**Two-wheeled wedge robot for ring bouts**

**Who needs it, and why**
- Schools and robot clubs run pushing bouts in the 150 g class. They want a small two-wheeled combat robot that gets under an opponent and shoves it out of the ring.
- Beginners drive it, and repair it at the ringside table.

**Use**
- It has no weapon, and it drives on and pushes whichever way up it lands.
- It is driven from a phone. The wheels stop if the link is lost.
- An off switch and a power lamp can be reached and seen from outside.
- It runs indoors on smooth boards, at 10 to 30 °C.

**Targets**
- Ready to fight: 150 g at most, inside 100 mm long, 115 mm wide and 80 mm high.
- Speed: at least 0.3 m/s.
- Driving time: half an hour per charge.
- Loads: a 150 g opponent resting on the wedge, 100 N blows on the wedge (closing at 1 m/s), and 20 N knocks on the front edge, the wheels (also from the side), the lamp and the switch.

**Must fit**
- The clubs' 5 V micro-B USB leads, for charging without opening the robot.
- One small cross-head screwdriver, for changing the cell.

**Volume and cost**
- 60 robots a year.
- Parts and materials: €40 a robot, including any tooling spread over the first year.

**Maker**
- A small 3D-printing workshop. It can't print rubbery filament.

# The design

## What a bout asks for

The loads fall in four groups: a 150 g opponent resting on the wedge, 100 N on either face of the wedge, 20 N knocks on anything that sticks out, and the drives' own stall torque. Since the robot may land on its back, roof and floor must do the same work.

The €40 rules out hard tooling for the rigid pieces. A €2,000 mould spread over 60 robots is €33 each.

## Driving on, whichever way it lands

Small endless-turning servos run at about 105 rpm on 5 V. For 0.3 m/s the tyre must be at least 0.3 × 60 / (π × 105) = 55 mm across.

| Layout | At the brief's limits | Verdict |
|---|---|---|
| Two tall wheels, symmetric wedge free to pitch about the axle | lip finds the floor either way up | chosen |
| Two wheels, wedge with one flat face on the floor | flatter ramp upright, but after a flip the lip swings down and the former floor face becomes the ramp: 2 × atan(35/65) = 57° with 70 mm tyres and the full 100 mm of length | loses |

The tyre is 70 mm, which gives π × 0.07 × 105 / 60 = 0.38 m/s. The body's farthest corner, apart from the nose, is the shoulder at √(25² + 10²) = 27 mm from the axle, so the tyres clear it by 8 mm.

The lip lies 64 mm from the axle and reaches about 19 mm beyond the tyres, so the robot takes 89 of the 100 mm allowed. The price is a steep ramp. The body tips asin(35/64) = 33°, and half the wedge angle adds 14°, so an opponent meets 47°.

## Keeping the lip down

Only weight holds the lip down. I estimate the body's centre of mass 15 mm ahead of the axle, since the cell and the wedge's solid tip lie there. That gives 0.73 N × 15 cos 33° = 9 N mm.

- **Starting:** the drives' reaction lifts the lip once the tread force passes 9/35 = 0.26 N, or about 2.7 m/s² for 96 g and less than 1.7 m/s² for 150 g, as the ballast named at the end must also be spun up. Even with all the ballast at the tread it is 0.26 / 0.23 = 1.1 m/s², so the controller raises the speed by at most 0.8 m/s² and takes 0.5 s to full speed. How closely the servos follow is to be tested with the firmware. Full torque flips the body over, and the symmetric wedge then works from the other side.
- **Pushing:** an opponent's resistance at floor level cancels the drives' reaction. At 0.6 N of push, contact may be 9/0.6 = 15 mm high before the lip lifts; at the 1.0 N that the ballast allows, only 9 mm.

## Two servos as the whole drive

A 9 g servo is motor, reducer, bearing and motor driver in one cheap unit. A metal gearmotor would need a bracket, a hub and a driver channel as well, so the cost target decides for the servo.

| Each wheel | N m |
|---|---|
| Needed: robot ballasted to 150 g plus 150 g opponent, all on the tyres, grip 0.8: 2.9 N × 0.8 × 0.035 / 2 | 0.041 |
| Servo, steady | 0.05 |
| Servo, stalled | 0.15 |

The tyres slip before the servo stalls. A printed spline would creep, so torque passes through the one-armed horn sold with the servo. Its arm sits in a slot through the hub's wall. At stall the wall sees 0.15 N m / 4.8 mm = 31 N on 2.4 × 1.5 mm, about 9 MPa.

The wheel overhangs the servo, but the tyre's middle is only 3.2 mm outboard of the output's bush.

## Packing the body

- **Width:** two ribs flank the cell and measure 31.4 mm over their outer faces. A servo reaches 15.9 mm in from each side, which makes 63.2 mm. The body is 64 mm.
- **Thickness:** cell pocket 6.7, shelf 1.2, gap 1.6, board 1, USB socket 4.9 and clearance 0.6 add up to 16 mm. Two 2 mm walls make 20 mm.

The opening is at the blunt end, so no joint crosses a ramp. The cell lies behind the wedge, under the flat roof and against a 2 mm bulkhead. The board slides into grooves in the ribs, with its Wi-Fi antenna in the hollow plastic nose.

## Taking the blows

The ribs tie roof to floor out to the nose and stand 26 mm apart. For a plate held along both edges, 100 N gives about F/t² = 100/2² = 25 MPa, half of what PLA bears along its beads. The plate also bends across its layers, where PLA bears less, so this needs a test. Without ribs the span between the side walls would be 60 mm.

Between lip and axle the body bends as a box. The moment is 100 × 36 × 28 / 64 = 1,575 N mm. Over faces of 64 × 2 mm, 12.5 mm apart, that is 1 MPa, which is harmless even across the layers.

## Wheels that keep their tyres

The rubbery filament I would otherwise print is out, so the tyre is moulded in silicone. Its bore is 2.2 % smaller than the rim. Fifty nubs sit in the rim's flutes and carry torque. A lip on the inboard side stops the tyre from moving outboard, and a 1 mm bead round the rim stops it from being knocked inboard.

## Pieces and processes

| Piece | Material | Process | What it asks of the shape |
|---|---|---|---|
| Body | PLA | filament print on its open end, pilots drilled | upright walls and ribs, short bridges over the windows |
| Lid | PLA | filament print on its outer face, holes drilled | everything rises from one flat face |
| Wheel, 2 | PLA | filament print on its outer face | flat-footed spokes, hub pocket open upward |
| Tyre, 2 | silicone, 70 Shore A | pressed in a two-plate mould | parting at the tread's edge, undercut small enough to stretch out |
| Controller board | FR4, four layers | etched, placed, reflowed | warm parts underneath, over the vents |

Bought parts are the servos with horns, cell, slide switch, 5 mm lamp, connectors, foam, screws and nuts.

## Power and leads

One 400 mAh lithium cell charges straight from 5 V. Two in series would need a charger that steps up, and another 9 g. A converter makes 5.1 V for the servos. With both stalled and the cell sagged to 2.8 V, it draws 5.1 × 1.4 / 0.85 / 2.8 = 3.0 A. The logic adds 0.55 A, and the cell gives 4 A.

All leads run between board and lid, and none crosses a moving joint. The plugs are keyed, and each servo lead is too short to reach the other side's socket.

## Building and opening it

1. Push the servos through the side windows and drive the front ear screws.
2. Slide in the board and plug in the servos. Slide in the cell and plug it in.
3. Press the rear ear nuts into their seats. Plug in the finished lid and seat it.
4. Drive the rear ear screws. They clamp the servos, and their tips enter the lid's lugs by 3.4 mm.
5. Fit horns, then wheels with their tyres on, then hub screws.

To change the cell, turn each wheel until a gap between spokes faces the rear screw. The gap is 4.1 mm there, so a 3 mm driver shank passes. Back each screw off 3.5 mm and the lid is free, with the screw still in its nut.

## Check against the brief

| Target | Verdict |
|---|---|
| 150 g | met as drawn: 88 g estimated, about 96 g with every print solid; the ballast goes up to the limit, so each robot must be weighed |
| 100 × 115 × 80 mm | met as drawn: 89 × 101 × 71 mm, with screw heads and stretched tyres; bulging wheels will be wider and must stay inside 115 mm |
| 0.3 m/s | met: 0.38 m/s at the servo's 105 rpm; even if that is its unloaded speed, pushing at 1.0 N leaves 0.38 × (1 − 0.018/0.15) = 0.33 m/s |
| Drives on whichever way up it lands | missed in part: it drives on its back, with the driver reversing the commands, but on its side it can stay standing on a wheel's outer face, as its centre of mass lies within the tyre's 35 mm radius; the wheels' outer faces must bulge so that it rolls off, and the tyres must sit further inboard, since the width allowed puts a hub at most 115/2 = 57.5 mm from the robot's middle and the tread's edge is √(49² + 35²) = 60 mm from it; the shape, which must still print and leave the driver's way to the rear screws open, has to be worked out and tested |
| Half an hour | to be tested: 1.48 Wh / 2.8 W = 0.53 h, which an aged cell won't hold; one that still does at 80 % of its capacity needs 2.8 × 0.5 / 3.7 / 0.8 = 0.47 Ah and a longer pocket |
| 150 g opponent on the wedge | met: 1.5/2² = 0.4 MPa in the plate, where PLA bears 20 or more even across its layers |
| 100 N on the wedge | to be tested: 25 MPa worked out for the plate |
| 20 N knocks | missed from the side on a wheel, as worked out below; the others to be tested |
| Phone control, stop on lost link | to be tested with the firmware |
| Switch and lamp outside | met: both in the lid, the lever 4.4 mm and the lamp 6.6 mm proud of it |
| Charging without opening | to be tested with the clubs' leads: the floor's window lets a grip of up to 12.6 × 9 mm reach the socket, where a floor left 1 mm thick under the grip would stop it 1.6 mm short |
| Cell change, one screwdriver | to be tested: two screws free the lid, but the cell's plug lies about 7 mm inside a 16 mm high mouth and must come out by hand |
| Repair at the ringside | to be tried by beginners: every screw is cross-head, but a servo comes out only after its wheel and the lid |
| 10 to 30 °C | to be tested: with both servos stalled, their converter gives off 1.3 W beside PLA |
| €40 | not costed, which must be done before release; served by servos, printed pieces and a simple tyre mould, but metal outputs and ballast add to it |

Weak spots, all still open:
- The 47° ramp lifts poorly compared with a flat wedge. If it doesn't get under opponents in trials, the lip must move out to 73 mm from the axle, the most that the length allows, for a 40° ramp.
- Push is only about 0.6 N, because the robot is light. A braked 150 g opponent holds 1.5 × 0.8 = 1.2 N, so ballast in the wheels must bring the robot to 150 g, as the body is full at the axle; that gives 0.6 + 0.53 × 0.8 = 1.0 N, and bouts must show whether the wedge's lift does the rest. The ballast can be sized only once the bulging wheels' shape and weight are known. The model that follows has none of the changes named here and in the table yet, and all must be in it before release, those that hang on a trial if it calls for them.
- A side knock at the tread tilts the servo's output with 20 N × 33.5 mm = 0.67 N m, and there is no outer bearing. On the spline's 4.3 mm core that is 670 / 7.8 = 86 MPa, and acetal yields at about 65, so the servos need metal outputs, which cost more, weigh more and take a machine screw at the hub. The knock must then be tested, since horn and bush stay plastic.
- The spoke behind the horn is only 2 mm thick out to 17 mm from the axis. It must be thickened outward when the wheels are made to bulge, and the side knock tested in line with it.
- Only glue holds the lamp against an inward knock: 20 N on about 34 mm² of bond is 0.6 MPa. Should it let go when tested, the lid needs a bar behind the lamp's flange.

design.py (build123d, millimetres) builds the pieces and their assembly, and ends with product, the parts list, where each made piece names the folder of its shop programs. Its other words: bodies: what moves as one, the first standing still; joins: how the copies of a body hold; joints: a tree, each at 0 in the pose drawn; holds_by: the pair that keeps a setting, or hand, or load; stops: copies that meet at the end of a range; rolls: how it runs on the floor; cables: drawn only; order: each copy with the way it comes from, and how far; show: about six seconds of the product at work; along: threaded on before the wire is fixed; yearly: how many are made in a year; spec: the ratings, loads, sizes and flows of such a product; drives: what moves each axis.

FILE: design.py
"""Two-wheeled pushing robot: a printed wedge hung between two spoked wheels, each on a 9 g servo."""

import math

from build123d import *


# Body, lid, board and cell share one frame: origin on the axle, -x toward the lip, y along the axle.

# Body
BODY_W = 64
BODY_T = 20
BODY_REAR = 11.5  # open end, behind the axle
SHOULDER = 25  # where the wedge begins, before the axle
LIP = 64  # lip, before the axle
LIP_T = 0.6  # land of the lip, one bead wide
WALL = 2
NOSE = 47  # end of the hollow
CHEEK_Y = 24.2  # inner face of the servo seats and of the lid's lugs, 0.3 past the screws' tips
CHEEK_FRONT = 23
RIB_IN, RIB_OUT, RIB_TIP = 13, 15.7, -0.5  # ribs from floor to roof, and the tip of their V-shaped rear edge
GROOVE_GAP, GROOVE_SIDE = 0.5, 0.25  # play of the board in the ribs' grooves: in height, and a side
SHELF_Z, SHELF_T, SHELF_REAR = 1.3, 1.2, -3  # floor of the cell's pocket, with 0.7 over the cell for it to swell
POCKET_FRONT, POCKET_GAP = 24.9, 0.5  # its end before the axle, and the play a side of the cell
USB_WINDOW = (12.6, 9)  # in the floor, for the grip of a micro-B plug
VENTS, VENT_L, VENT_W, VENT_PITCH, VENT_AT = 5, 16, 1.5, 3.5, (-13, 3.5)  # in the floor, under the converters
SLIDE_GAP = 0.2  # play a side between a print and what slides into it
WINDOW_L, WINDOW_W = 23.5, 12.8  # window of a 9 g servo
WINDOW_CORNER = 0.7  # shortens the span that the printer bridges
LEAD_NOTCH = 3.6  # lets a servo's lead through the wall
LEAD_IN = 0.4
PILOT_D, CLEAR_D = 1.6, 2.3  # for 2 mm screws
HUB_SCREW_L, EAR_SCREW_L, LID_SCREW_L, SWITCH_SCREW_L = 8, 10, 10, 4
NUT_FLATS, NUT_T = 4, 1.6  # ISO 4032 M2
NUT_GAP = 0.05  # a push fit a side in the hexagon seats, so that the nuts' corners catch

# Lid
LID_IN, LID_T = 10, 2  # inner face behind the axle, thickness
LID_BEVEL = 0.6  # lead-in, and seat on the body's ramps
LUG_OUT, LUG_FRONT, LUG_TOP, LUG_FOOT = 27.9, 6.4, 2.5, -6  # lugs that the rear ear screws pin, 0.5 clear of the nuts' seats
NUT_RELIEF = (1.8, 3.6, 0.9)  # width, height and depth at each end, for those nuts
FINGER_Y, FINGER_W, FINGER_T = 14, 3, 2  # keeps the board in its grooves, beside the servo's plug
POST_Y, POST_W, POST_T = -1.5, 5, 4  # carries the foam that keeps the cell in its pocket
PRY_W, PRY_H, PRY_Z = 1.8, 3.5, 4.3  # notch for a fingernail
DIMPLE_D, DIMPLE_DEPTH, DIMPLE_AT = 2, 0.6, (27, 3.5)
NUT_SINK = 0.4  # hexagon seats of the switch's nuts
SWITCH_Y, LED_Y = -14, 21
SWITCH_HOLE_D, LED_HOLE_D = 2.2, 5.2  # drilled

# Wheel and tyre
RIM_D, RIM_BORE, RIM_W = 64, 60, 5
FLUTES, FLUTE_R, FLUTE_DEPTH = 50, 1.25, 0.5
HUB_D, HUB_FLOOR = 12, 2
SPOKES, SPOKE_D, SPOKE_Z = 6, 4.5, 1.6  # SPOKE_Z: axis behind the flat outer face
HORN_GAP, HORN_ROOM = 0.1, 0.7  # a push fit a side in the hub's pocket, and room past the arm's tip
BEAD_H, BEAD_DEPTHS = 1, (1.4, 2.6, 3, 4.8)  # bead round the rim: its outer foot, crest and inner foot behind the outer face
TYRE_D, TYRE_EDGE = 70, 0.4  # the tread is drawn unstretched; on the rim it grows about 0.6 a side
TYRE_LIP_D, TYRE_LIP_T = 58, 1
TYRE_STRETCH = 0.7  # a side: the gripping band is 2.2 % under the rim's size
TYRE_MOUTH = 1.4  # depth of the 45 degree lead-in, from the rim's full size
WHEEL_TURN = {-1: -130, 1: 109}

# Servo: SG90 size, 21-tooth spline; z = 0 is the underside of its ears
SERVO_L, SERVO_W = 22.8, 12.2
SERVO_EARS, SERVO_EAR_T, SERVO_HOLES, SERVO_HOLE_D, SERVO_SLIT = 32.3, 2.5, 27.8, 2.1, 1.1
SERVO_UP, SERVO_DOWN, SERVO_AXIS = 6.8, 15.9, 6.1
SERVO_COLLAR_D, SERVO_COLLAR_H, SERVO_LOBE_D = 11.6, 4, 5.6
SERVO_SEAMS = (3.6, -11)
SERVO_LEAD_Z, SERVO_LEAD_SINK, SERVO_WIRE = -10.9, 1.5, 1
SPLINE_D, SPLINE_H, SPLINE_TEETH, SPLINE_DEPTH = 4.8, 3, 21, 0.25
SPLINE_SINK, SPLINE_HOLE_L = 3.5, 5.5  # the shaft in its bush, and the depth of its screw hole
HORN_D, HORN_LIFT, HORN_FLOOR = 6.9, 0.5, 1.2
HORN_REACH, HORN_ROOT_W, HORN_TIP_W, HORN_ARM_T = 16.3, 5.4, 3.9, 1.5  # the one-armed horn as it is sold; its root's width taken on the axis
HORN_HOLES, HORN_HOLE_D, HORN_HOLE_FIRST, HORN_HOLE_PITCH = 6, 1, 4.5, 2

# Slide switch with ears: SS-12F15 size
SWITCH_L, SWITCH_W, SWITCH_H = 10.6, 5.7, 5
SWITCH_EARS, SWITCH_EAR_W, SWITCH_EAR_T, SWITCH_HOLES = 19.5, 4.5, 0.4, 15
SWITCH_TRAVEL, SWITCH_LUG_L, SWITCH_LUG_W = 3, 3, 1.5
LEVER_W, LEVER_H = 3, 4

# LED, 5 mm
LED_D, LED_H, LED_FLANGE_D, LED_FLANGE_T = 5, 8.6, 5.8, 1
LED_PITCH, LED_LEG, LED_LEG_DROP, LED_LEG_REACH = 2.54, 0.5, 0.8, 3.5  # legs bent up behind the lid and sleeved

# Cell
CELL_T, CELL_W, CELL_L = 6, 26, 28  # size 602626, with 2 more for its protection board
CELL_HEAD, CELL_HEAD_W, CELL_HEAD_T = 4, 22, 4.8
TAPE_T, TAPE_SQUEEZE = 3, 0.9  # foam at the cell's head
PAD_T = 1  # foam between the pouch and its socket, squeezed 0.2; it also keeps the board from rattling

# Controller board and its sockets
BOARD_L, BOARD_W, BOARD_T, BOARD_R = 40, 28.5, 1, 1
BOARD_REAR, BOARD_Z = 1.5, -2.5
# The sockets lie along the rear edge and face the lid: height, width and depth, length with the plug in, mouth, pitch
ZH_SIZE, ZH_MATED, ZH_MOUTH, ZH_PITCH, ZH_Y = (3.7, 7.5, 6), 8, 1.5, 1.5, 8.5  # JST ZH, 3 contacts, under the board on each side
SH_SIZE, SH_MATED, SH_MOUTH, SH_PITCH = (2.9, 6, 4.25), 6.3, 0.8, 1  # JST SH, 4 contacts, between them
PL_SIZE, PL_MATED, PL_MOUTH, PL_PITCH, PL_Y = (2, 12, 7.6), 11.5, 1, 2, 2  # Molex Pico-Lock, 4 ways, on top
USB_AT, USB_SIZE = (-16.8, -10), (3, 8, 4.9)  # upright USB micro-B socket under the board
SOCKET_WALL = 0.4
PLUG_GRIP = 0.04

# Worked out
AXLE_Z = TYRE_D / 2
BODY_PITCH = math.degrees(math.asin(AXLE_Z / math.hypot(LIP, LIP_T / 2)) - math.atan(LIP_T / 2 / LIP))
WEDGE = math.atan((BODY_T - LIP_T) / 2 / (LIP - SHOULDER))  # half the included angle
BAY_W, BAY_T = BODY_W - 2 * WALL, BODY_T - 2 * WALL
LID_W, LID_H, LID_OUT = BAY_W - 2 * SLIDE_GAP, BAY_T - 2 * SLIDE_GAP, LID_IN + LID_T
SERVO_MID = SERVO_AXIS - SERVO_L / 2
EAR_FRONT_X, EAR_REAR_X = SERVO_MID - SERVO_HOLES / 2, SERVO_MID + SERVO_HOLES / 2
COLLAR_TOP = SERVO_UP + SERVO_COLLAR_H
SPLINE_TOP = COLLAR_TOP + SPLINE_H
HORN_TOP = SPLINE_TOP + HORN_FLOOR
WHEEL_FACE = HORN_TOP + HUB_FLOOR
TYRE_W = RIM_W + TYRE_LIP_T
WINDOW_REAR = SERVO_MID + WINDOW_L / 2
BOARD_FRONT = BOARD_REAR - BOARD_L
BOARD_TOP = BOARD_Z + BOARD_T
CELL_REAR, CELL_Z = CELL_L - POCKET_FRONT, SHELF_Z + CELL_T / 2
POST_FRONT = CELL_REAR + TAPE_T - TAPE_SQUEEZE
SWITCH_SCREWS_Y = [SWITCH_Y + side * SWITCH_HOLES / 2 for side in (-1, 1)]
ON_BASE = (Align.CENTER, Align.CENTER, Align.MIN)
UNDER_TOP = (Align.CENTER, Align.CENTER, Align.MAX)
FROM_FRONT = (Align.MIN, Align.CENTER, Align.MIN)


def both_sides(half):
    """A symmetric outline from the corners of its upper half."""
    return [*half, *[(x, -z) for x, z in reversed(half)]]


def side_plane(y):
    """Sketch plane in x and z; it extrudes toward -y."""
    return Plane.XZ.offset(-y)


def make_body():
    bay, floor = BAY_T / 2, -BAY_T / 2
    knee = SHOULDER - WALL * math.tan(WEDGE / 2)
    hollow = [(BODY_REAR, bay), (-knee, bay), (-NOSE, bay - (NOSE - knee) * math.tan(WEDGE))]
    ramp = LID_IN + LID_BEVEL + SLIDE_GAP  # foot of the 45 degree ramps that seat the lid
    with BuildPart() as body:
        # wedge, hollow and open at the rear
        with BuildSketch(Plane.XZ):
            Polygon(*both_sides([(BODY_REAR, BODY_T / 2), (-SHOULDER, BODY_T / 2), (-LIP, LIP_T / 2)]), align=None)
        extrude(amount=BODY_W / 2, both=True)
        with BuildSketch(Plane.XZ):
            Polygon(*both_sides(hollow), align=None)
        extrude(amount=BAY_W / 2, both=True, mode=Mode.SUBTRACT)
        chamfer(body.faces().sort_by(Axis.X)[-1].inner_wires()[0].edges(), LEAD_IN)
        # a cheek inside each side wall seats the servo and takes its front screw; its upper ramp runs on, and stops a lid that is upside down
        for y in (BAY_W / 2, -CHEEK_Y):
            with BuildSketch(side_plane(y)):
                Polygon((ramp, bay), (-CHEEK_FRONT, bay), (-CHEEK_FRONT, floor), (ramp, floor), (ramp - bay + WINDOW_W / 2, -WINDOW_W / 2),
                        (WINDOW_REAR, -WINDOW_W / 2), (WINDOW_REAR, bay - ramp + WINDOW_REAR), align=None)
            extrude(amount=BAY_W / 2 - CHEEK_Y)
        # seats that keep the rear screws' nuts against the side walls
        for side in (-1, 1):
            wall, top = side * BAY_W / 2, side * (BAY_W / 2 - NUT_T)
            with BuildSketch():
                Polygon((WINDOW_REAR, wall), (LID_IN - SLIDE_GAP, wall), (LID_IN - SLIDE_GAP - NUT_T, top), (WINDOW_REAR, top), align=None)
            extrude(amount=WINDOW_W / 2, both=True)
        with BuildSketch(Plane.XZ):
            with Locations((EAR_REAR_X, 0)):
                RegularPolygon(NUT_FLATS / 2 + NUT_GAP, 6, major_radius=False, rotation=30)
        extrude(amount=BAY_W / 2, both=True, mode=Mode.SUBTRACT)
        # servo windows
        with BuildSketch(Plane.XZ) as window:
            with Locations((SERVO_MID, 0)):
                Rectangle(WINDOW_L, WINDOW_W)
            chamfer(window.vertices().group_by(Axis.X)[0], WINDOW_CORNER)
        extrude(amount=BODY_W / 2, both=True, mode=Mode.SUBTRACT)
        mouths = [e for e in body.edges() if abs(abs(e.center().Y) - BODY_W / 2) < 0.01 and abs(e.center().Z) < bay and abs(e.center().X - SERVO_MID) < WINDOW_L / 2 + 0.01]
        chamfer(mouths, LEAD_IN)
        # notches for the leads run into the rear screws' holes
        for y in (BODY_W / 2, NUT_T - BAY_W / 2):
            with BuildSketch(side_plane(y)):
                with Locations((EAR_REAR_X, 0)):
                    Circle(CLEAR_D / 2)
                with Locations((SERVO_AXIS, 0)):
                    Rectangle(LEAD_NOTCH, LEAD_NOTCH)
            extrude(amount=WALL + NUT_T, mode=Mode.SUBTRACT)
        with BuildSketch(Plane.XZ):
            with Locations((EAR_FRONT_X, 0)):
                Circle(PILOT_D / 2)
        extrude(amount=BODY_W / 2, both=True, mode=Mode.SUBTRACT)
        # two ribs tie roof to floor, out to the nose; their V leads the board into its grooves
        for y in (RIB_OUT, -RIB_IN):
            with BuildSketch(side_plane(y)):
                Polygon(*both_sides(hollow), align=None)
                Polygon((RIB_TIP, BOARD_Z + BOARD_T / 2), (RIB_TIP + BODY_T, BOARD_Z - BODY_T), (RIB_TIP + BODY_T, BOARD_TOP + BODY_T), align=None, mode=Mode.SUBTRACT)
            extrude(amount=RIB_OUT - RIB_IN)
        with Locations((BOARD_FRONT - SLIDE_GAP, 0, BOARD_Z)):
            Box(BOARD_L, BOARD_W + 2 * GROOVE_SIDE, BOARD_T + GROOVE_GAP, align=FROM_FRONT, mode=Mode.SUBTRACT)
        # the cell's pocket lies behind the wedge: a shelf, notched for the cell's socket, and a bulkhead under the shoulder
        with BuildSketch(Plane.XY.offset(SHELF_Z)):
            Polygon((SHELF_REAR - RIB_IN, 0), *both_sides([(SHELF_REAR, RIB_IN), (-POCKET_FRONT - WALL, RIB_IN)]), align=None)
        extrude(amount=-SHELF_T)
        with Locations((-POCKET_FRONT - WALL, 0, SHELF_Z)):
            Box(2 * WALL, 2 * RIB_IN, bay - SHELF_Z, align=FROM_FRONT)
        with Locations((-POCKET_FRONT, 0, SHELF_Z)):
            Box(POCKET_FRONT + LID_IN, CELL_W + 2 * POCKET_GAP, bay - SHELF_Z, align=FROM_FRONT, mode=Mode.SUBTRACT)
        # the USB socket ends above the floor; only its plug passes this window, which also notches the rib's foot so that the grip reaches the socket
        with Locations((*USB_AT, -BODY_T / 2)):
            Box(*USB_WINDOW, BODY_T / 2 + BOARD_Z - USB_SIZE[2], align=ON_BASE, mode=Mode.SUBTRACT)
        # vents run uphill, so that air comes in at their lower ends and leaves at their upper ones
        with BuildSketch(Plane.XY.offset(floor)):
            with Locations(VENT_AT), GridLocations(0, VENT_PITCH, 1, VENTS):
                SlotOverall(VENT_L, VENT_W)
        extrude(amount=-WALL, mode=Mode.SUBTRACT)
    return body.part


def make_lid():
    inner = Plane.YZ.offset(LID_IN)
    with BuildPart() as lid:
        with BuildSketch(inner):
            Rectangle(LID_W, LID_H)
        extrude(amount=LID_T)
        chamfer(lid.faces().sort_by(Axis.X)[0].edges().filter_by(Axis.Y), LID_BEVEL)
        # the tips of the servos' rear screws pin these lugs; their long feet let the lid in one way up only
        with BuildSketch(inner):
            with Locations((0, LUG_FOOT)), GridLocations(CHEEK_Y + LUG_OUT, 0, 2, 1):
                Rectangle(LUG_OUT - CHEEK_Y, LUG_TOP - LUG_FOOT, align=(Align.CENTER, Align.MIN))
        extrude(amount=LUG_FRONT - LID_IN)
        chamfer(lid.edges().group_by(Axis.X)[0].filter_by(Axis.Y), LEAD_IN)
        with BuildSketch(Plane.XZ):
            with Locations((EAR_REAR_X, 0)):
                Circle(CLEAR_D / 2)
        extrude(amount=BAY_W / 2, both=True, mode=Mode.SUBTRACT)
        with BuildSketch(inner):
            with GridLocations(LID_W - NUT_RELIEF[0], 0, 2, 1):
                Rectangle(*NUT_RELIEF[:2])
        extrude(amount=NUT_RELIEF[2], mode=Mode.SUBTRACT)
        # a finger behind the board's edge and a post behind the cell's head
        with BuildSketch(inner):
            with Locations((FINGER_Y, BOARD_TOP - BOARD_T / 4)):
                Rectangle(FINGER_W, FINGER_T)
        extrude(amount=BOARD_REAR + SLIDE_GAP - LID_IN)
        with BuildSketch(inner):
            with Locations((POST_Y, CELL_Z)):
                Rectangle(POST_W, POST_T)
        extrude(amount=POST_FRONT - LID_IN)
        # the switch's screw holes and cut-out, the LED's hole and the notch
        screws = [(y, 0) for y in SWITCH_SCREWS_Y]
        with BuildSketch(inner):
            with Locations(*screws):
                Circle(SWITCH_HOLE_D / 2)
            with Locations((SWITCH_Y, 0)):
                Rectangle(SWITCH_L + 2 * SLIDE_GAP, SWITCH_W + 2 * SLIDE_GAP)
            with Locations((LED_Y, 0)):
                Circle(LED_HOLE_D / 2)
            with Locations((-LID_W / 2, PRY_Z)):
                Rectangle(2 * PRY_W, PRY_H)
        extrude(amount=LID_T, mode=Mode.SUBTRACT)
        # seats that keep the nuts from turning
        with BuildSketch(inner):
            with Locations(*screws):
                RegularPolygon(NUT_FLATS / 2 + NUT_GAP, 6, major_radius=False, rotation=30)
        extrude(amount=NUT_SINK, mode=Mode.SUBTRACT)
        # seat of the LED's flange
        with BuildSketch(inner):
            with Locations((LED_Y, 0)):
                Circle(LED_FLANGE_D / 2 + SLIDE_GAP)
        extrude(amount=LED_FLANGE_T, mode=Mode.SUBTRACT)
        with BuildSketch(Plane.YZ.offset(LID_OUT)):
            with Locations(DIMPLE_AT):
                Circle(DIMPLE_D / 2)
        extrude(amount=-DIMPLE_DEPTH, mode=Mode.SUBTRACT)
    return lid.part


def bead_outline(radius):
    """The rim's bead on that radius, as radius and depth: steep toward the outer face, a ramp toward the inner one."""
    foot, crest = radius - FLUTE_DEPTH, radius + BEAD_H
    return list(zip((foot, crest, crest, foot), BEAD_DEPTHS))


def horn_outline(gap):
    """Hub and arm of the horn, grown by gap."""
    tip = HORN_REACH - HORN_TIP_W / 2
    with BuildSketch() as outline:
        Circle(HORN_D / 2 + gap)
        Polygon(*both_sides([(tip, HORN_TIP_W / 2 + gap), (0, HORN_ROOT_W / 2 + gap)]), align=None)
        with Locations((tip, 0)):
            Circle(HORN_TIP_W / 2 + gap)
    return outline.sketch


def make_wheel():
    """The outer face lies on z = 0."""
    horn = horn_outline(HORN_GAP)
    with BuildPart() as wheel:
        with BuildSketch():
            Circle(RIM_D / 2)
            Circle(RIM_BORE / 2, mode=Mode.SUBTRACT)
            with PolarLocations(RIM_D / 2 + FLUTE_R - FLUTE_DEPTH, FLUTES):
                Circle(FLUTE_R, mode=Mode.SUBTRACT)
            Circle(HUB_D / 2)
        extrude(amount=RIM_W)
        # the bead keeps the tyre from being knocked inboard
        with BuildSketch(Plane.XZ):
            Polygon(*bead_outline(RIM_D / 2), align=None)
        revolve(axis=Axis.Z)
        # round spokes, flat where they meet the outer face
        for k in range(SPOKES):
            with BuildSketch(Plane.YZ.rotated((0, 0, 360 / SPOKES * k)).offset(HUB_D / 3)):
                with Locations((0, SPOKE_Z)):
                    Circle(SPOKE_D / 2)
                Rectangle(SPOKE_D, SPOKE_D, align=(Align.CENTER, Align.MAX), mode=Mode.SUBTRACT)
            extrude(amount=(RIM_D + RIM_BORE) / 4 - HUB_D / 3)
        # the horn's arm is keyed in a slot through the hub's wall, and lies behind one spoke
        with BuildSketch(Plane.XY.offset(HUB_FLOOR)):
            add(horn)
            Rectangle(HORN_REACH + HORN_ROOM, SPOKE_D, align=(Align.MIN, Align.CENTER))
        extrude(amount=RIM_W, mode=Mode.SUBTRACT)
        with Locations((0, 0, RIM_W)):
            Cone(HORN_D / 2, HORN_D / 2 + LEAD_IN, LEAD_IN, align=UNDER_TOP, mode=Mode.SUBTRACT)
        Hole(CLEAR_D / 2)
    return wheel.part


def make_tyre():
    """The lip lies on z = 0; the rim stops on it."""
    band = RIM_D / 2 - TYRE_STRETCH
    # moulded in silicone, since the shop prints no TPU
    with BuildPart() as tyre:
        Cylinder(TYRE_D / 2, TYRE_W, align=ON_BASE)
        chamfer(tyre.edges().filter_by(GeomType.CIRCLE), TYRE_EDGE)
        Hole(TYRE_LIP_D / 2)
        with Locations((0, 0, TYRE_W)):
            Cone(RIM_D / 2 - TYRE_MOUTH, RIM_D / 2, TYRE_MOUTH, align=UNDER_TOP, mode=Mode.SUBTRACT)
        # gripping band, with a nub for each of the rim's flutes
        with BuildSketch(Plane.XY.offset(TYRE_LIP_T)):
            Circle(band)
            with PolarLocations(band + FLUTE_R - FLUTE_DEPTH, FLUTES):
                Circle(FLUTE_R, mode=Mode.SUBTRACT)
        extrude(amount=RIM_W, mode=Mode.SUBTRACT)
        # groove for the rim's bead
        with BuildSketch(Plane.XZ):
            Polygon(*[(radius, TYRE_W - depth) for radius, depth in bead_outline(band)], align=None)
        revolve(axis=Axis.Z, mode=Mode.SUBTRACT)
    return tyre.part


def make_controller_board():
    """Wi-Fi module with its antenna in the nose, main switch, two converters and charger"""
    with BuildPart() as board:
        with BuildSketch():
            with Locations((BOARD_REAR - BOARD_L / 2, 0)):
                RectangleRounded(BOARD_L, BOARD_W, BOARD_R)
        extrude(amount=BOARD_T)
    return board.part


# Bought parts


def make_servo_case():
    with BuildPart() as case:
        with BuildSketch(Plane.XY.offset(-SERVO_DOWN)):
            with Locations((SERVO_MID, 0)):
                RectangleRounded(SERVO_L, SERVO_W, 0.6)
        extrude(amount=SERVO_DOWN + SERVO_UP)
        for z in SERVO_SEAMS:  # between top cover, middle case and bottom cover
            with BuildSketch(Plane.XY.offset(z)):
                with Locations((SERVO_MID, 0)):
                    Rectangle(SERVO_L + 1, SERVO_W + 1)
                    Rectangle(SERVO_L - 0.5, SERVO_W - 0.5, mode=Mode.SUBTRACT)
            extrude(amount=0.25, mode=Mode.SUBTRACT)
        with BuildSketch():  # slit ears
            with Locations((SERVO_MID, 0)):
                RectangleRounded(SERVO_EARS, SERVO_W, 1)
                with GridLocations(SERVO_HOLES, 0, 2, 1):
                    Circle(SERVO_HOLE_D / 2, mode=Mode.SUBTRACT)
                with GridLocations(SERVO_EARS, 0, 2, 1):
                    Rectangle(SERVO_EARS - SERVO_HOLES, SERVO_SLIT, mode=Mode.SUBTRACT)
        extrude(amount=SERVO_EAR_T)
        with BuildSketch(Plane.XY.offset(SERVO_UP)):  # covers of the output gear and of its pinion
            Circle(SERVO_COLLAR_D / 2)
            with Locations((-SERVO_COLLAR_D / 2, 0)):
                Circle(SERVO_LOBE_D / 2)
        extrude(amount=SERVO_COLLAR_H)
        with Locations((0, 0, COLLAR_TOP)):
            Hole(SPLINE_D / 2 + 0.05, SPLINE_SINK)  # the output's bush
        with Locations((SERVO_AXIS, 0, SERVO_LEAD_Z)):  # where the lead comes out
            Box(2 * SERVO_LEAD_SINK, LEAD_NOTCH, LEAD_NOTCH, mode=Mode.SUBTRACT)
    return case.part


def spline_section():
    corners = 2 * SPLINE_TEETH
    with BuildSketch() as spline:
        Polygon(*[Vector(SPLINE_D / 2 - SPLINE_DEPTH * (k % 2), 0).rotate(Axis.Z, 360 / corners * k) for k in range(corners)], align=None)
    return spline.sketch


def make_servo_output():
    section = Pos(0, 0, COLLAR_TOP) * spline_section()
    with BuildPart() as output:
        with Locations((0, 0, COLLAR_TOP)):
            Cylinder(SPLINE_D / 2, SPLINE_SINK, align=UNDER_TOP)
        extrude(section, amount=SPLINE_H)
        with Locations((0, 0, SPLINE_TOP)):
            Hole(PILOT_D / 2, SPLINE_HOLE_L)
    return output.part


def make_servo_horn():
    section, outline = Pos(0, 0, COLLAR_TOP) * spline_section(), horn_outline(0)
    with BuildPart() as horn:
        with Locations((0, 0, HORN_TOP)):
            Cylinder(HORN_D / 2, HORN_TOP - COLLAR_TOP - HORN_LIFT, align=UNDER_TOP)
        with BuildSketch(Plane.XY.offset(HORN_TOP)):
            add(outline)
            with Locations(*[(HORN_HOLE_FIRST + k * HORN_HOLE_PITCH, 0) for k in range(HORN_HOLES)]):
                Circle(HORN_HOLE_D / 2, mode=Mode.SUBTRACT)
        extrude(amount=-HORN_ARM_T)
        extrude(section, amount=SPLINE_H, mode=Mode.SUBTRACT)
        with Locations((0, 0, HORN_TOP)):
            Hole(CLEAR_D / 2)
    return horn.part


def make_screw(d, length, head_d, head_h, point):
    """Pan head with a cross recess; the head bears on z = 0."""
    with BuildPart() as screw:
        Cylinder(head_d / 2, head_h, align=ON_BASE)
        fillet(screw.edges().sort_by(Axis.Z)[-1], head_h / 2)
        with Locations((0, 0, head_h)):
            for turn in (0, 90):
                Box(head_d / 2, d / 4, head_h / 2, rotation=(0, 0, turn), align=UNDER_TOP, mode=Mode.SUBTRACT)
        Cylinder(d / 2, length, align=UNDER_TOP)
        chamfer(screw.edges().sort_by(Axis.Z)[0], point)
    return screw.part


def make_hub_screw():
    return make_screw(2, HUB_SCREW_L, 3.8, 1.6, 0.7)


def make_ear_screw():
    return make_screw(2, EAR_SCREW_L, 3.8, 1.6, 0.7)


def make_lid_screw():
    return make_screw(2, LID_SCREW_L, 4, 1.6, 0.25)


def make_switch_screw():
    return make_screw(2, SWITCH_SCREW_L, 4, 1.6, 0.25)


def make_nut():
    with BuildPart() as nut:
        with BuildSketch():
            RegularPolygon(NUT_FLATS / 2, 6, major_radius=False)
        extrude(amount=NUT_T)
        Hole(1)  # M2
    return nut.part


def make_switch_nut():
    return make_nut()


def make_ear_nut():
    return make_nut()


def make_switch_frame():
    """The ears' underside lies on z = 0; the lever slides along x."""
    with BuildPart() as frame:
        with BuildSketch():
            Rectangle(SWITCH_L, SWITCH_W)
            SlotOverall(SWITCH_EARS, SWITCH_EAR_W)
            with GridLocations(SWITCH_HOLES, 0, 2, 1):
                Circle(CLEAR_D / 2, mode=Mode.SUBTRACT)
        extrude(amount=SWITCH_EAR_T)
        Box(SWITCH_L, SWITCH_W, SWITCH_H, align=UNDER_TOP)
        with Locations((0, 0, SWITCH_EAR_T)):
            Box(LEVER_W + SWITCH_TRAVEL, LEVER_W + 0.1, 1, align=UNDER_TOP, mode=Mode.SUBTRACT)
        with Locations((0, 0, SWITCH_EAR_T - 1)):  # track of the slider
            Box(LEVER_W + SWITCH_TRAVEL + 2.2, LEVER_W + 1.1, 2, align=UNDER_TOP, mode=Mode.SUBTRACT)
        with Locations((0, 0, -SWITCH_H), (SWITCH_TRAVEL, 0, -SWITCH_H)):  # the third lug is clipped off
            Box(0.4, SWITCH_LUG_W, SWITCH_LUG_L, align=UNDER_TOP)
    return frame.part


def make_switch_lever():
    with BuildPart() as lever:
        with Locations((0, 0, SWITCH_EAR_T - 1.05)):
            Box(LEVER_W + 2, LEVER_W + 1, 1.9, align=UNDER_TOP)
            Box(LEVER_W, LEVER_W, LEVER_H + 1.05, align=ON_BASE)
        chamfer(lever.edges().group_by(Axis.Z)[-1], 0.3)
    return lever.part


def make_led():
    with BuildPart() as led:
        Cylinder(LED_D / 2, LED_H - LED_D / 2, align=ON_BASE)
        with Locations((0, 0, LED_H - LED_D / 2)):
            Sphere(LED_D / 2, arc_size1=0, align=ON_BASE)
        Cylinder(LED_FLANGE_D / 2, LED_FLANGE_T, align=ON_BASE)
        with GridLocations(0, LED_PITCH, 1, 2):
            Box(LED_LEG, LED_LEG, LED_LEG_DROP, align=UNDER_TOP)
            with Locations((LED_LEG / 2, 0, -LED_LEG_DROP)):
                Box(LED_LEG_REACH + LED_LEG / 2, LED_LEG, LED_LEG, align=(Align.MAX, Align.CENTER, Align.CENTER))
    return led.part


def make_cell():
    """Foil pouch from x = 0, with its protection board taped on at +x."""
    with BuildPart() as cell:
        Box(CELL_L - CELL_HEAD, CELL_W, CELL_T, align=FROM_FRONT)
        fillet(cell.edges().filter_by(Axis.X), 0.3 * CELL_T)
        chamfer(cell.faces().sort_by(Axis.X)[0].edges(), 0.1 * CELL_T)
        with Locations((CELL_L - CELL_HEAD / 2, 0, CELL_T / 2)):
            Box(CELL_HEAD, CELL_HEAD_W, CELL_HEAD_T)
    return cell.part


def make_foam_tape():
    with BuildPart() as tape:
        Box(TAPE_T, POST_W, POST_T, align=(Align.MAX, Align.CENTER, Align.CENTER))
    return tape.part


def make_cell_pad():
    """In the frame of the cell's socket, on its top."""
    x, y, z = PL_SIZE
    with BuildPart() as pad:
        with Locations((x / 2, 0, 0)):
            Box(PAD_T, y, z, align=(Align.MIN, Align.CENTER, Align.MAX))
    return pad.part


def make_socket(size):
    """Shroud with its mouth on z = 0; its -x wall is soldered to the board, and the other has a keyway."""
    x, y, z = size
    with BuildPart() as socket:
        Box(x, y, z, align=UNDER_TOP)
        Box(x - 2 * SOCKET_WALL, y - 2 * SOCKET_WALL, z / 2, align=UNDER_TOP, mode=Mode.SUBTRACT)
        with Locations((x / 2, 0, 0)):
            Box(2 * SOCKET_WALL, y / 3, z / 2, align=UNDER_TOP, mode=Mode.SUBTRACT)
    return socket.part


def make_plug(size, mated):
    """The keyed plug of that socket, in the socket's frame."""
    x, y, z = size
    with BuildPart() as plug:
        Box(x - 2 * SOCKET_WALL + PLUG_GRIP, y - 2 * SOCKET_WALL + PLUG_GRIP, z / 2, align=UNDER_TOP)
        with Locations((x / 2 - SOCKET_WALL, 0, 0)):
            Box(SOCKET_WALL, y / 3 - 0.2, z / 2, align=UNDER_TOP)
        Box(x, y - SOCKET_WALL, mated - z, align=ON_BASE)
    return plug.part


def make_usb_socket():
    """Steel shell with its tongue; the mouth of 6.9 x 1.85 is the USB micro-B standard's."""
    x, y, z = USB_SIZE
    with BuildPart() as socket:
        Box(x, y, z, align=ON_BASE)
        chamfer(socket.edges().filter_by(Axis.Z).group_by(Axis.X)[0], 0.9)
        with BuildSketch(Plane.XY.offset(z)) as mouth:
            Rectangle(1.85, 6.9)
            chamfer(mouth.vertices().group_by(Axis.X)[0], 0.7)
            with Locations((0.3, 0)):
                Rectangle(0.6, 5, mode=Mode.SUBTRACT)
        extrude(amount=-3.5, mode=Mode.SUBTRACT)
    return socket.part


def make_servo_header():
    return make_socket(ZH_SIZE)


def make_servo_plug():
    return make_plug(ZH_SIZE, ZH_MATED)


def make_cell_socket():
    return make_socket(PL_SIZE)


def make_cell_plug():
    return make_plug(PL_SIZE, PL_MATED)


def make_lid_socket():
    return make_socket(SH_SIZE)


def make_lid_plug():
    return make_plug(SH_SIZE, SH_MATED)

# Places; side is -1 for the left wheel and 1 for the right one
SIDES = (-1, 1)
BODY = Location((0, 0, AXLE_Z), (0, -BODY_PITCH, 0))
ZH_Z, SH_Z, PL_Z = BOARD_Z - ZH_SIZE[0] / 2, BOARD_Z - SH_SIZE[0] / 2, BOARD_TOP + PL_SIZE[0] / 2
SERVO_PORT = {side: BODY * Location((ZH_MOUTH, side * ZH_Y, ZH_Z), (0, 90, 0)) for side in SIDES}
LID_PORT = BODY * Location((SH_MOUTH, 0, SH_Z), (0, 90, 0))
CELL_PORT = BODY * Location((PL_MOUTH, PL_Y, PL_Z), (0, 90, 180))
PANEL = BODY * Location(Plane(origin=(LID_OUT, 0, 0), x_dir=(0, 1, 0), z_dir=(1, 0, 0)))  # the lid's outer face
SERVO = {side: BODY * Location((0, side * BODY_W / 2, 0), (-90 * side, 0, 0)) for side in SIDES}
OUTPUT = {side: SERVO[side] * Rot(0, 0, WHEEL_TURN[side] + side * BODY_PITCH) for side in SIDES}

if __name__ == "__main__":
    case, output, horn, wheel, tyre = make_servo_case(), make_servo_output(), make_servo_horn(), make_wheel(), make_tyre()
    hub_screw, ear_screw, lid_screw, ear_nut = make_hub_screw(), make_ear_screw(), make_lid_screw(), make_ear_nut()
    switch_screw, switch_nut, servo_header, servo_plug = make_switch_screw(), make_switch_nut(), make_servo_header(), make_servo_plug()
    assembly = Compound(children=[
        BODY * make_body(),  # Body-1
        BODY * make_lid(),  # Lid-1
        *[SERVO[side] * case for side in SIDES],  # Servo case
        *[OUTPUT[side] * output for side in SIDES],  # Servo output
        *[OUTPUT[side] * horn for side in SIDES],  # Servo horn
        *[OUTPUT[side] * Location((0, 0, WHEEL_FACE), (180, 0, 0)) * wheel for side in SIDES],  # Wheel
        *[OUTPUT[side] * Pos(0, 0, WHEEL_FACE - TYRE_W) * tyre for side in SIDES],  # Tyre
        *[OUTPUT[side] * Pos(0, 0, WHEEL_FACE) * hub_screw for side in SIDES],  # Hub screw
        *[SERVO[side] * Pos(EAR_FRONT_X, 0, SERVO_EAR_T) * ear_screw for side in SIDES],  # Ear screw
        *[SERVO[side] * Pos(EAR_REAR_X, 0, SERVO_EAR_T) * lid_screw for side in SIDES],  # Lid screw
        *[SERVO[side] * Location((EAR_REAR_X, 0, -WALL - NUT_T), (0, 0, 30)) * ear_nut for side in SIDES],  # Ear nut
        PANEL * Pos(SWITCH_Y, 0, 0) * make_switch_frame(),  # Switch frame-1
        PANEL * Pos(SWITCH_Y - SWITCH_TRAVEL / 2, 0, 0) * make_switch_lever(),  # Switch lever-1
        *[PANEL * Pos(y, 0, SWITCH_EAR_T) * switch_screw for y in SWITCH_SCREWS_Y],  # Switch screw
        *[PANEL * Location((y, 0, NUT_SINK - LID_T - NUT_T), (0, 0, 30)) * switch_nut for y in SWITCH_SCREWS_Y],  # Switch nut
        PANEL * Location((LED_Y, 0, -LID_T), (0, 0, -90)) * make_led(),  # LED-1
        BODY * Pos(POST_FRONT, POST_Y, CELL_Z) * make_foam_tape(),  # Foam tape-1
        BODY * Pos(-POCKET_FRONT, 0, SHELF_Z) * make_cell(),  # Cell-1
        BODY * Pos(0, 0, BOARD_Z) * make_controller_board(),  # Controller board-1
        *[SERVO_PORT[side] * servo_header for side in SIDES],  # Servo header
        *[SERVO_PORT[side] * servo_plug for side in SIDES],  # Servo plug
        BODY * Location((*USB_AT, BOARD_Z), (180, 0, -90)) * make_usb_socket(),  # USB socket-1
        CELL_PORT * make_cell_socket(),  # Cell socket-1
        CELL_PORT * make_cell_pad(),  # Cell pad-1
        CELL_PORT * make_cell_plug(),  # Cell plug-1
        LID_PORT * make_lid_socket(),  # Lid socket-1
        LID_PORT * make_lid_plug(),  # Lid plug-1
    ])


def place(x, y, z):
    """A point of the body's frame in the product's."""
    return list((BODY * Pos(x, y, z)).position)


def way(x, y, z):
    """A direction of the body's frame in the product's."""
    return list(Vector(x, y, z).rotate(Axis.Y, -BODY_PITCH))


def wire(d, finish, *corners):
    """A wire along corners in the body's frame, each bent to a radius of three diameters."""
    corners = [Vector(c) for c in corners]
    runs = [(b - a).normalized() for a, b in zip(corners, corners[1:])]
    points = [(corners[0], runs[0])]
    for corner, before, after in zip(corners[1:], runs, runs[1:]):
        reach = 3 * d * math.tan(math.radians(before.get_angle(after)) / 2)
        points += [(corner - before * reach, before), (corner + after * reach, after)]
    points.append((corners[-1], runs[-1]))
    points = [p for p, last in zip(points, [None, *points]) if not last or (p[0] - last[0]).length > 0.05]
    return {"d": d, "finish": finish, "through": [["body", place(*at), way(*run)] for at, run in points]}


# Cable ways: all lie between the board and the lid, where the open mouth shows them
FLOOR_LANE, ROOF_LANE = -7.5, 6.6  # heights at which leads run across
SERVO_LANE, LID_LANE, LED_LANE = 7.1, 5.7, 7.2  # distances behind the axle
CELL_LEAD_Y, CELL_LEAD_PITCH, CELL_LEAD_Z = 5, 2.3, 4.8  # where the cell's wires leave its head
SWITCH_LOOP_Y, LED_RISE_Y, LED_LOOP_Y = -7.8, 7.4, 13  # the lid's wires loop under the roof, so that it can be held off the mouth with its plug in
CELL_WIRE, LID_WIRE, LID_WIRE_PITCH = 1.3, 0.6, 0.7  # AWG 22 and AWG 30
ZH_END, SH_END, PL_END = ZH_MOUTH + ZH_MATED - ZH_SIZE[2], SH_MOUTH + SH_MATED - SH_SIZE[2], PL_MOUTH + PL_MATED - PL_SIZE[2]


def servo_lead(side, contact, finish):
    """One wire of the flat lead: down behind the servo, along the floor and into its plug. It is cut too short to reach the other side's socket."""
    shift, x = side * contact * 1.05 * SERVO_WIRE, SERVO_AXIS - SERVO_LEAD_SINK
    out, lane, y = side * (BODY_W / 2 + SERVO_LEAD_Z - shift), SERVO_LANE + 1.05 * SERVO_WIRE - shift, side * ZH_Y + contact * ZH_PITCH
    return wire(SERVO_WIRE, finish, (x, out, 0), (x + 3.4 * SERVO_WIRE, out, 0), (lane, out, FLOOR_LANE), (lane, y, ZH_Z), (ZH_END, y, ZH_Z))


def cell_lead(k, finish):
    """From the cell's head round a half turn into its plug, whose last way stays empty."""
    out, turn, y = CELL_LEAD_Y + k * CELL_LEAD_PITCH, PL_END + 3 * CELL_WIRE, PL_Y + (k - 1.5) * PL_PITCH
    return wire(CELL_WIRE, finish, (CELL_REAR, out, CELL_LEAD_Z), (turn, out, CELL_LEAD_Z), (turn, y, PL_Z), (PL_END, y, PL_Z))


def switch_lead(k, finish):
    """Up beside the post, over, and down to a lug of the switch."""
    x, y, shift = LID_LANE + k * LID_WIRE_PITCH, (k - 1.5) * SH_PITCH, k * LID_WIRE_PITCH
    lug, top = SWITCH_Y + (1 - k) * SWITCH_TRAVEL, ROOF_LANE + shift
    return wire(LID_WIRE, finish, (SH_END, y, SH_Z), (x, y, SH_Z), (x, SWITCH_LOOP_Y, top), (x, SWITCH_Y + SWITCH_TRAVEL - shift, top), (x, lug, SWITCH_LUG_W / 2))


def led_lead(k, finish):
    """Under the cell's wires, up past the finger, over, and down to a leg of the lamp."""
    x, y, leg = LED_LANE + (1 - k) * LID_WIRE_PITCH, (k + 0.5) * SH_PITCH, LED_Y + (0.5 - k) * LED_PITCH
    back, top = LID_IN - LED_LEG_DROP, ROOF_LANE + (1 - k) * LID_WIRE_PITCH
    return wire(LID_WIRE, finish, (SH_END, y, SH_Z), (x, y, SH_Z), (x, LED_RISE_Y, BOARD_Z), (x + 1.5, LED_LOOP_Y, top), (back, leg, top), (back, leg, LED_LEG_REACH))


SERVO_NAME = "hobby servo micro 9 g, turns on and on, 0.15 N m, 4.8 to 6 V, 0.7 A stalled, with one-armed horn"
SWITCH_NAME = "slide switch SPDT with mounting ears, 0.5 A 50 V DC, 3 mm travel"
WHEELS = {"left wheel": (1, -1), "right wheel": (2, 1)}  # number of its copies, side
REARWARD, UPWARD = way(1, 0, 0), way(0, 0, 1)

product = {
    "name": "Two-wheeled wedge combat robot",
    "yearly": 60,
    "pieces": {
        "Body": {"folder": "body", "material": "PLA", "finish": "white plastic"},
        "Lid": {"folder": "lid", "material": "PLA", "finish": "white plastic"},
        "Wheel": {"folder": "wheel", "material": "PLA", "finish": "white plastic"},
        "Tyre": {"folder": "tyre", "material": "silicone", "finish": "#0f5fc0 plastic"},  # 70 Shore A
        "Controller board": {"folder": "controller_board", "material": "FR4", "finish": "green"},
        "Servo case": {"bought": SERVO_NAME, "material": "PC", "finish": "#1a1f9c plastic", "grams": 8.3},
        "Servo output": {"bought": SERVO_NAME, "material": "acetal (POM)", "finish": "white plastic", "grams": 0.5},
        "Servo horn": {"bought": SERVO_NAME, "material": "acetal (POM)", "finish": "white plastic", "grams": 0.2},  # comes loose with the servo; pushed on and held by the hub screw
        "Hub screw": {"bought": f"TAPPING 2x{HUB_SCREW_L}"},  # the acetal springs back on the formed thread and locks it
        "Ear screw": {"bought": f"TAPPING 2x{EAR_SCREW_L}"},
        "Lid screw": {"bought": f"ISO7045 M2x{LID_SCREW_L}"},  # clamps the rear ear to the wall; backed off 3.5 mm it frees the lid and stays in its nut
        "Ear nut": {"bought": "ISO4032 M2"},  # locked with a drop of varnish
        "Switch screw": {"bought": f"ISO7045 M2x{SWITCH_SCREW_L}"},
        "Switch nut": {"bought": "ISO4032 M2"},  # locked with a drop of varnish
        "Switch frame": {"bought": SWITCH_NAME, "material": "steel", "finish": "blackened steel", "grams": 0.9},
        "Switch lever": {"bought": SWITCH_NAME, "material": "acetal (POM)", "finish": "black plastic", "grams": 0.1},
        "LED": {"bought": "LED 5 mm, water-clear, red, 20 mA", "material": "epoxy", "finish": "clear", "grams": 0.3},
        "Cell": {"bought": "lithium polymer pouch cell 602626, 3.7 V, 400 mAh, 10 C, with 5 A protection board and thermistor", "material": "foil pouch, lithium polymer", "finish": "aluminium", "grams": 9},
        "Foam tape": {"bought": f"self-adhesive foam tape, {TAPE_T} mm", "material": "foam", "finish": "black foam", "grams": 0.1},
        "Cell pad": {"bought": f"self-adhesive foam tape, {PAD_T} mm", "material": "foam", "finish": "black foam", "grams": 0.02},
        "Servo header": {"bought": "JST ZH socket S3B-ZR-SM4A, side entry, 1.5 mm pitch, 3 contacts, 1 A", "material": "PA6", "finish": "white plastic", "grams": 0.2},
        "Servo plug": {"bought": "JST ZH plug ZHR-3, 1.5 mm pitch, 3 contacts, 1 A", "material": "PA6", "finish": "white plastic", "grams": 0.1},
        "USB socket": {"bought": "USB micro-B socket, upright, Molex 105133, 5 V 1.8 A", "material": "stainless steel 304", "finish": "nickel", "grams": 0.3},
        "Cell socket": {"bought": "Molex Pico-Lock socket 205338-0004, side entry, 2 mm pitch, 4 contacts, 5 A", "material": "PA6", "finish": "black plastic", "grams": 0.3},
        "Cell plug": {"bought": "Molex Pico-Lock plug 205341, 2 mm pitch, 4 ways, 5 A", "material": "PA6", "finish": "black plastic", "grams": 0.2},
        "Lid socket": {"bought": "JST SH socket SM04B-SRSS, side entry, 4 contacts, 1 A", "material": "PA6", "finish": "white plastic", "grams": 0.1},
        "Lid plug": {"bought": "JST SH plug SHR-04V, 4 contacts, 1 A", "material": "PA6", "finish": "white plastic", "grams": 0.1},
    },
    "bodies": {
        "body": ["Body-1"],
        **{name: [f"{piece}-{n}" for piece in ("Servo output", "Servo horn", "Wheel", "Tyre", "Hub screw")] for name, (n, side) in WHEELS.items()},
        "lever": ["Switch lever-1"],
    },
    "joins": [
        ["Tyre-1", "Wheel-1", "press"], ["Tyre-2", "Wheel-2", "press"],  # stretched over the bead by hand, nubs in the flutes
        ["LED-1", "Lid-1", "glue"],
        ["Foam tape-1", "Lid-1", "glue"], ["Cell pad-1", "Cell socket-1", "glue"],
        *[[socket, "Controller board-1", "solder"] for socket in ("Servo header-1", "Servo header-2", "USB socket-1", "Cell socket-1", "Lid socket-1")],
        # plugs are held by their contact springs, the cell's by two side latches as well
        ["Servo plug-1", "Servo header-1", "press"], ["Servo plug-2", "Servo header-2", "press"],
        ["Cell plug-1", "Cell socket-1", "press"], ["Lid plug-1", "Lid socket-1", "press"],
    ],
    "joints": [
        *[{"name": name, "type": "hinge", "on": "body", "moves": name, "at": [0, side * (BODY_W / 2 + COLLAR_TOP), AXLE_Z], "axis": [0, -1, 0]} for name, (n, side) in WHEELS.items()],
        {"name": "switch", "type": "slide", "on": "body", "moves": "lever", "at": place(LID_OUT, SWITCH_Y, 0), "axis": [0, 1, 0], "range": [0, SWITCH_TRAVEL],
         "holds_by": ["Switch lever-1", "Switch frame-1"]},
    ],
    "stops": [{"joint": "switch", "at": at, "between": ["Switch lever-1", "Switch frame-1"]} for at in (0, SWITCH_TRAVEL)],
    # A third of the stall torque in steady use; 105 rpm gives 0.38 m/s
    "drives": [{"joint": name, "by": [f"Servo case-{n}", f"Servo output-{n}"], "rated": 0.05, "peak": 0.15, "speed": 630, "brake": False} for name, (n, side) in WHEELS.items()],
    # the body swings freely about the axle: its weight keeps the lip on the floor, and it flips under full torque
    "rolls": {"along": [-1, 0, 0], "wheels": [[name, f"Tyre-{n}"] for name, (n, side) in WHEELS.items()]},
    # Rails
    #   servos: 5.1 V from the step-up converter (TPS55330, switch limit 5.25 A at least) and its 220 uF; 0.4 A running, 2 x 0.7 = 1.4 A stalled.
    #     At 85 % that takes 3 A (3.5 A with ripple) from a cell sagged to 2.8 V. Chip, coil and two diodes share 1.3 W over the vents; running, 0.3 W.
    #   logic: 3.3 V, 0.1 A running, 0.39 A peak with the lamp, from a buck-boost converter of its own (TPS63031, 0.55 A from the cell at worst),
    #     so the radio stays up whatever the servos' rail does; on USB, from a linear regulator.
    #   cell: 3.7 V, 0.75 A running, 3 + 0.55 = 3.55 A at worst; it gives 4 A. Its red and black wires (white is its thermistor), plug,
    #     protection board and fuse bear 5 A, the main transistor 15 A, the step-up's coil 5.6 A.
    #   USB: 5 V from the socket over the floor's window, 0.25 A into the cell; both data lines pass a TVS array (TPD2EUSB30) before the module.
    # Loads and inputs
    #   left and right motor: the H-bridge in each servo; brown ground, red 5.1 V and orange pulse (IO19, IO18, each through 1 kilohm)
    #     from the keyed 1 A socket on its own side. There are no brakes, encoders, fans or outer sensors.
    #   stop: the slide switch, by two wires of the SH plug, lies in the main transistor's gate lead; opened, it takes the cell from drives and logic.
    #   cut-off: IO14 holds a second switch in that lead. The module reads the cell on IO0, and under 3.4 V at rest lets go, and all is off;
    #     it stops the servos when the sag of a stall lasts 5 s.
    #   lamp: from 3.3 V by the other two wires of the SH plug. IO20 lights it in use, and the charger's status pin until the cell is full.
    "cables": [
        *[servo_lead(side, contact, f"{colour} plastic") for side in SIDES for contact, colour in ((-1, "brown"), (0, "red"), (1, "orange"))],
        cell_lead(0, "red plastic"), cell_lead(1, "black plastic"), cell_lead(2, "white plastic"),
        switch_lead(0, "blue plastic"), switch_lead(1, "black plastic"),
        led_lead(0, "black plastic"), led_lead(1, "red plastic"),
    ],
    "order": [
        {"put": ["Body-1"]},
        *[{"put": [f"Servo case-{n}", f"Servo output-{n}"], "from": [0, side, 0], "travel": 25} for n, side in WHEELS.values()],
        *[{"put": [f"Ear screw-{n}"], "from": [0, side, 0], "travel": 25} for n, side in WHEELS.values()],
        {"group": "controller", "steps": [
            {"put": ["Controller board-1"]},
            {"put": ["Servo header-1", "Servo header-2", "Lid socket-1", "USB socket-1"], "from": way(0, 0, -1), "travel": 10},
            {"put": ["Cell socket-1"], "from": UPWARD, "travel": 10},
            {"put": ["Cell pad-1"], "from": UPWARD, "travel": 10}]},
        {"put": ["@controller"], "from": REARWARD, "travel": 55},
        {"put": ["Servo plug-1", "Servo plug-2"], "from": REARWARD, "travel": 15},
        {"put": ["Cell-1"], "from": REARWARD, "travel": 40},
        {"put": ["Cell plug-1"], "from": REARWARD, "travel": 15},
        *[{"put": [f"Ear nut-{n}"], "path": [[0, -side * 3, 0], way(10, 0, 0)]} for n, side in WHEELS.values()],
        {"group": "panel", "steps": [
            {"put": ["Lid-1"]},
            {"put": ["Switch frame-1", "Switch lever-1"], "from": REARWARD, "travel": 15},
            {"put": ["Switch nut-1", "Switch nut-2"], "from": way(-1, 0, 0), "travel": 15},
            {"put": ["Switch screw-1", "Switch screw-2"], "from": REARWARD, "travel": 15},
            {"put": ["LED-1", "Foam tape-1"], "from": way(-1, 0, 0), "travel": 20}]},
        {"put": ["Lid plug-1"], "from": REARWARD, "travel": 15},
        {"put": ["@panel"], "from": REARWARD, "travel": 15},
        *[{"put": [f"Lid screw-{n}"], "from": [0, side, 0], "travel": 25} for n, side in WHEELS.values()],
        *[step for name, (n, side) in WHEELS.items() for step in (
            {"put": [f"Servo horn-{n}"], "from": [0, side, 0], "travel": 10},
            {"group": name, "steps": [{"put": [f"Wheel-{n}"]}, {"put": [f"Tyre-{n}"], "from": [0, -side, 0], "travel": 12}]},
            {"put": [f"@{name}"], "from": [0, side, 0], "travel": 15},
            {"put": [f"Hub screw-{n}"], "from": [0, side, 0], "travel": 15})],
    ],
    "show": [
        {"move": {"switch": SWITCH_TRAVEL}, "seconds": 0.6},
        {"light": True, "seconds": 0.4},
        {"move": {"roll": 200}, "seconds": 1.5},
        {"move": {"roll": -80}, "seconds": 2},
        {"move": {"roll": 160}, "seconds": 1.6},
    ],
    "spec": {
        "grams": 88,
        "size": [89, 101, TYRE_D],
        "volts": 3.7,
        "watts": 2.8,
        "run_hours": 0.5,
        # a 150 g opponent on the wedge, its blows on the ramp (at 1 m/s), the lip, a tyre and the lamp, a thumb on the switch, and the servos' stall torque
        "loads": [
            {"on": "Body-1", "newtons": 1.5, "way": [0, 0, -1], "at": place(-SHOULDER, 0, BODY_T / 2)},
            {"on": "Body-1", "newtons": 100, "way": way(math.sin(WEDGE), 0, -math.cos(WEDGE)), "at": place(-(SHOULDER + NOSE) / 2, 0, BODY_T / 2 - (NOSE - SHOULDER) / 2 * math.tan(WEDGE))},
            {"on": "Body-1", "newtons": 20, "way": REARWARD, "at": place(-LIP, 0, 0)},
            {"on": "Tyre-1", "newtons": 20, "way": [1, 0, 0], "at": [-TYRE_D / 2, TYRE_W / 2 - BODY_W / 2 - WHEEL_FACE, AXLE_Z]},
            {"on": "Tyre-1", "newtons": 20, "way": [0, 1, 0], "at": [-(TYRE_D + RIM_D) / 4, -BODY_W / 2 - WHEEL_FACE, AXLE_Z]},
            {"on": "LED-1", "newtons": 20, "way": way(-1, 0, 0), "at": place(LID_IN + LED_H, LED_Y, 0)},
            {"joint": "switch", "newtons": 20},
            *[{"joint": name, "newton_metres": 0.15} for name in WHEELS],
        ],
    },
}
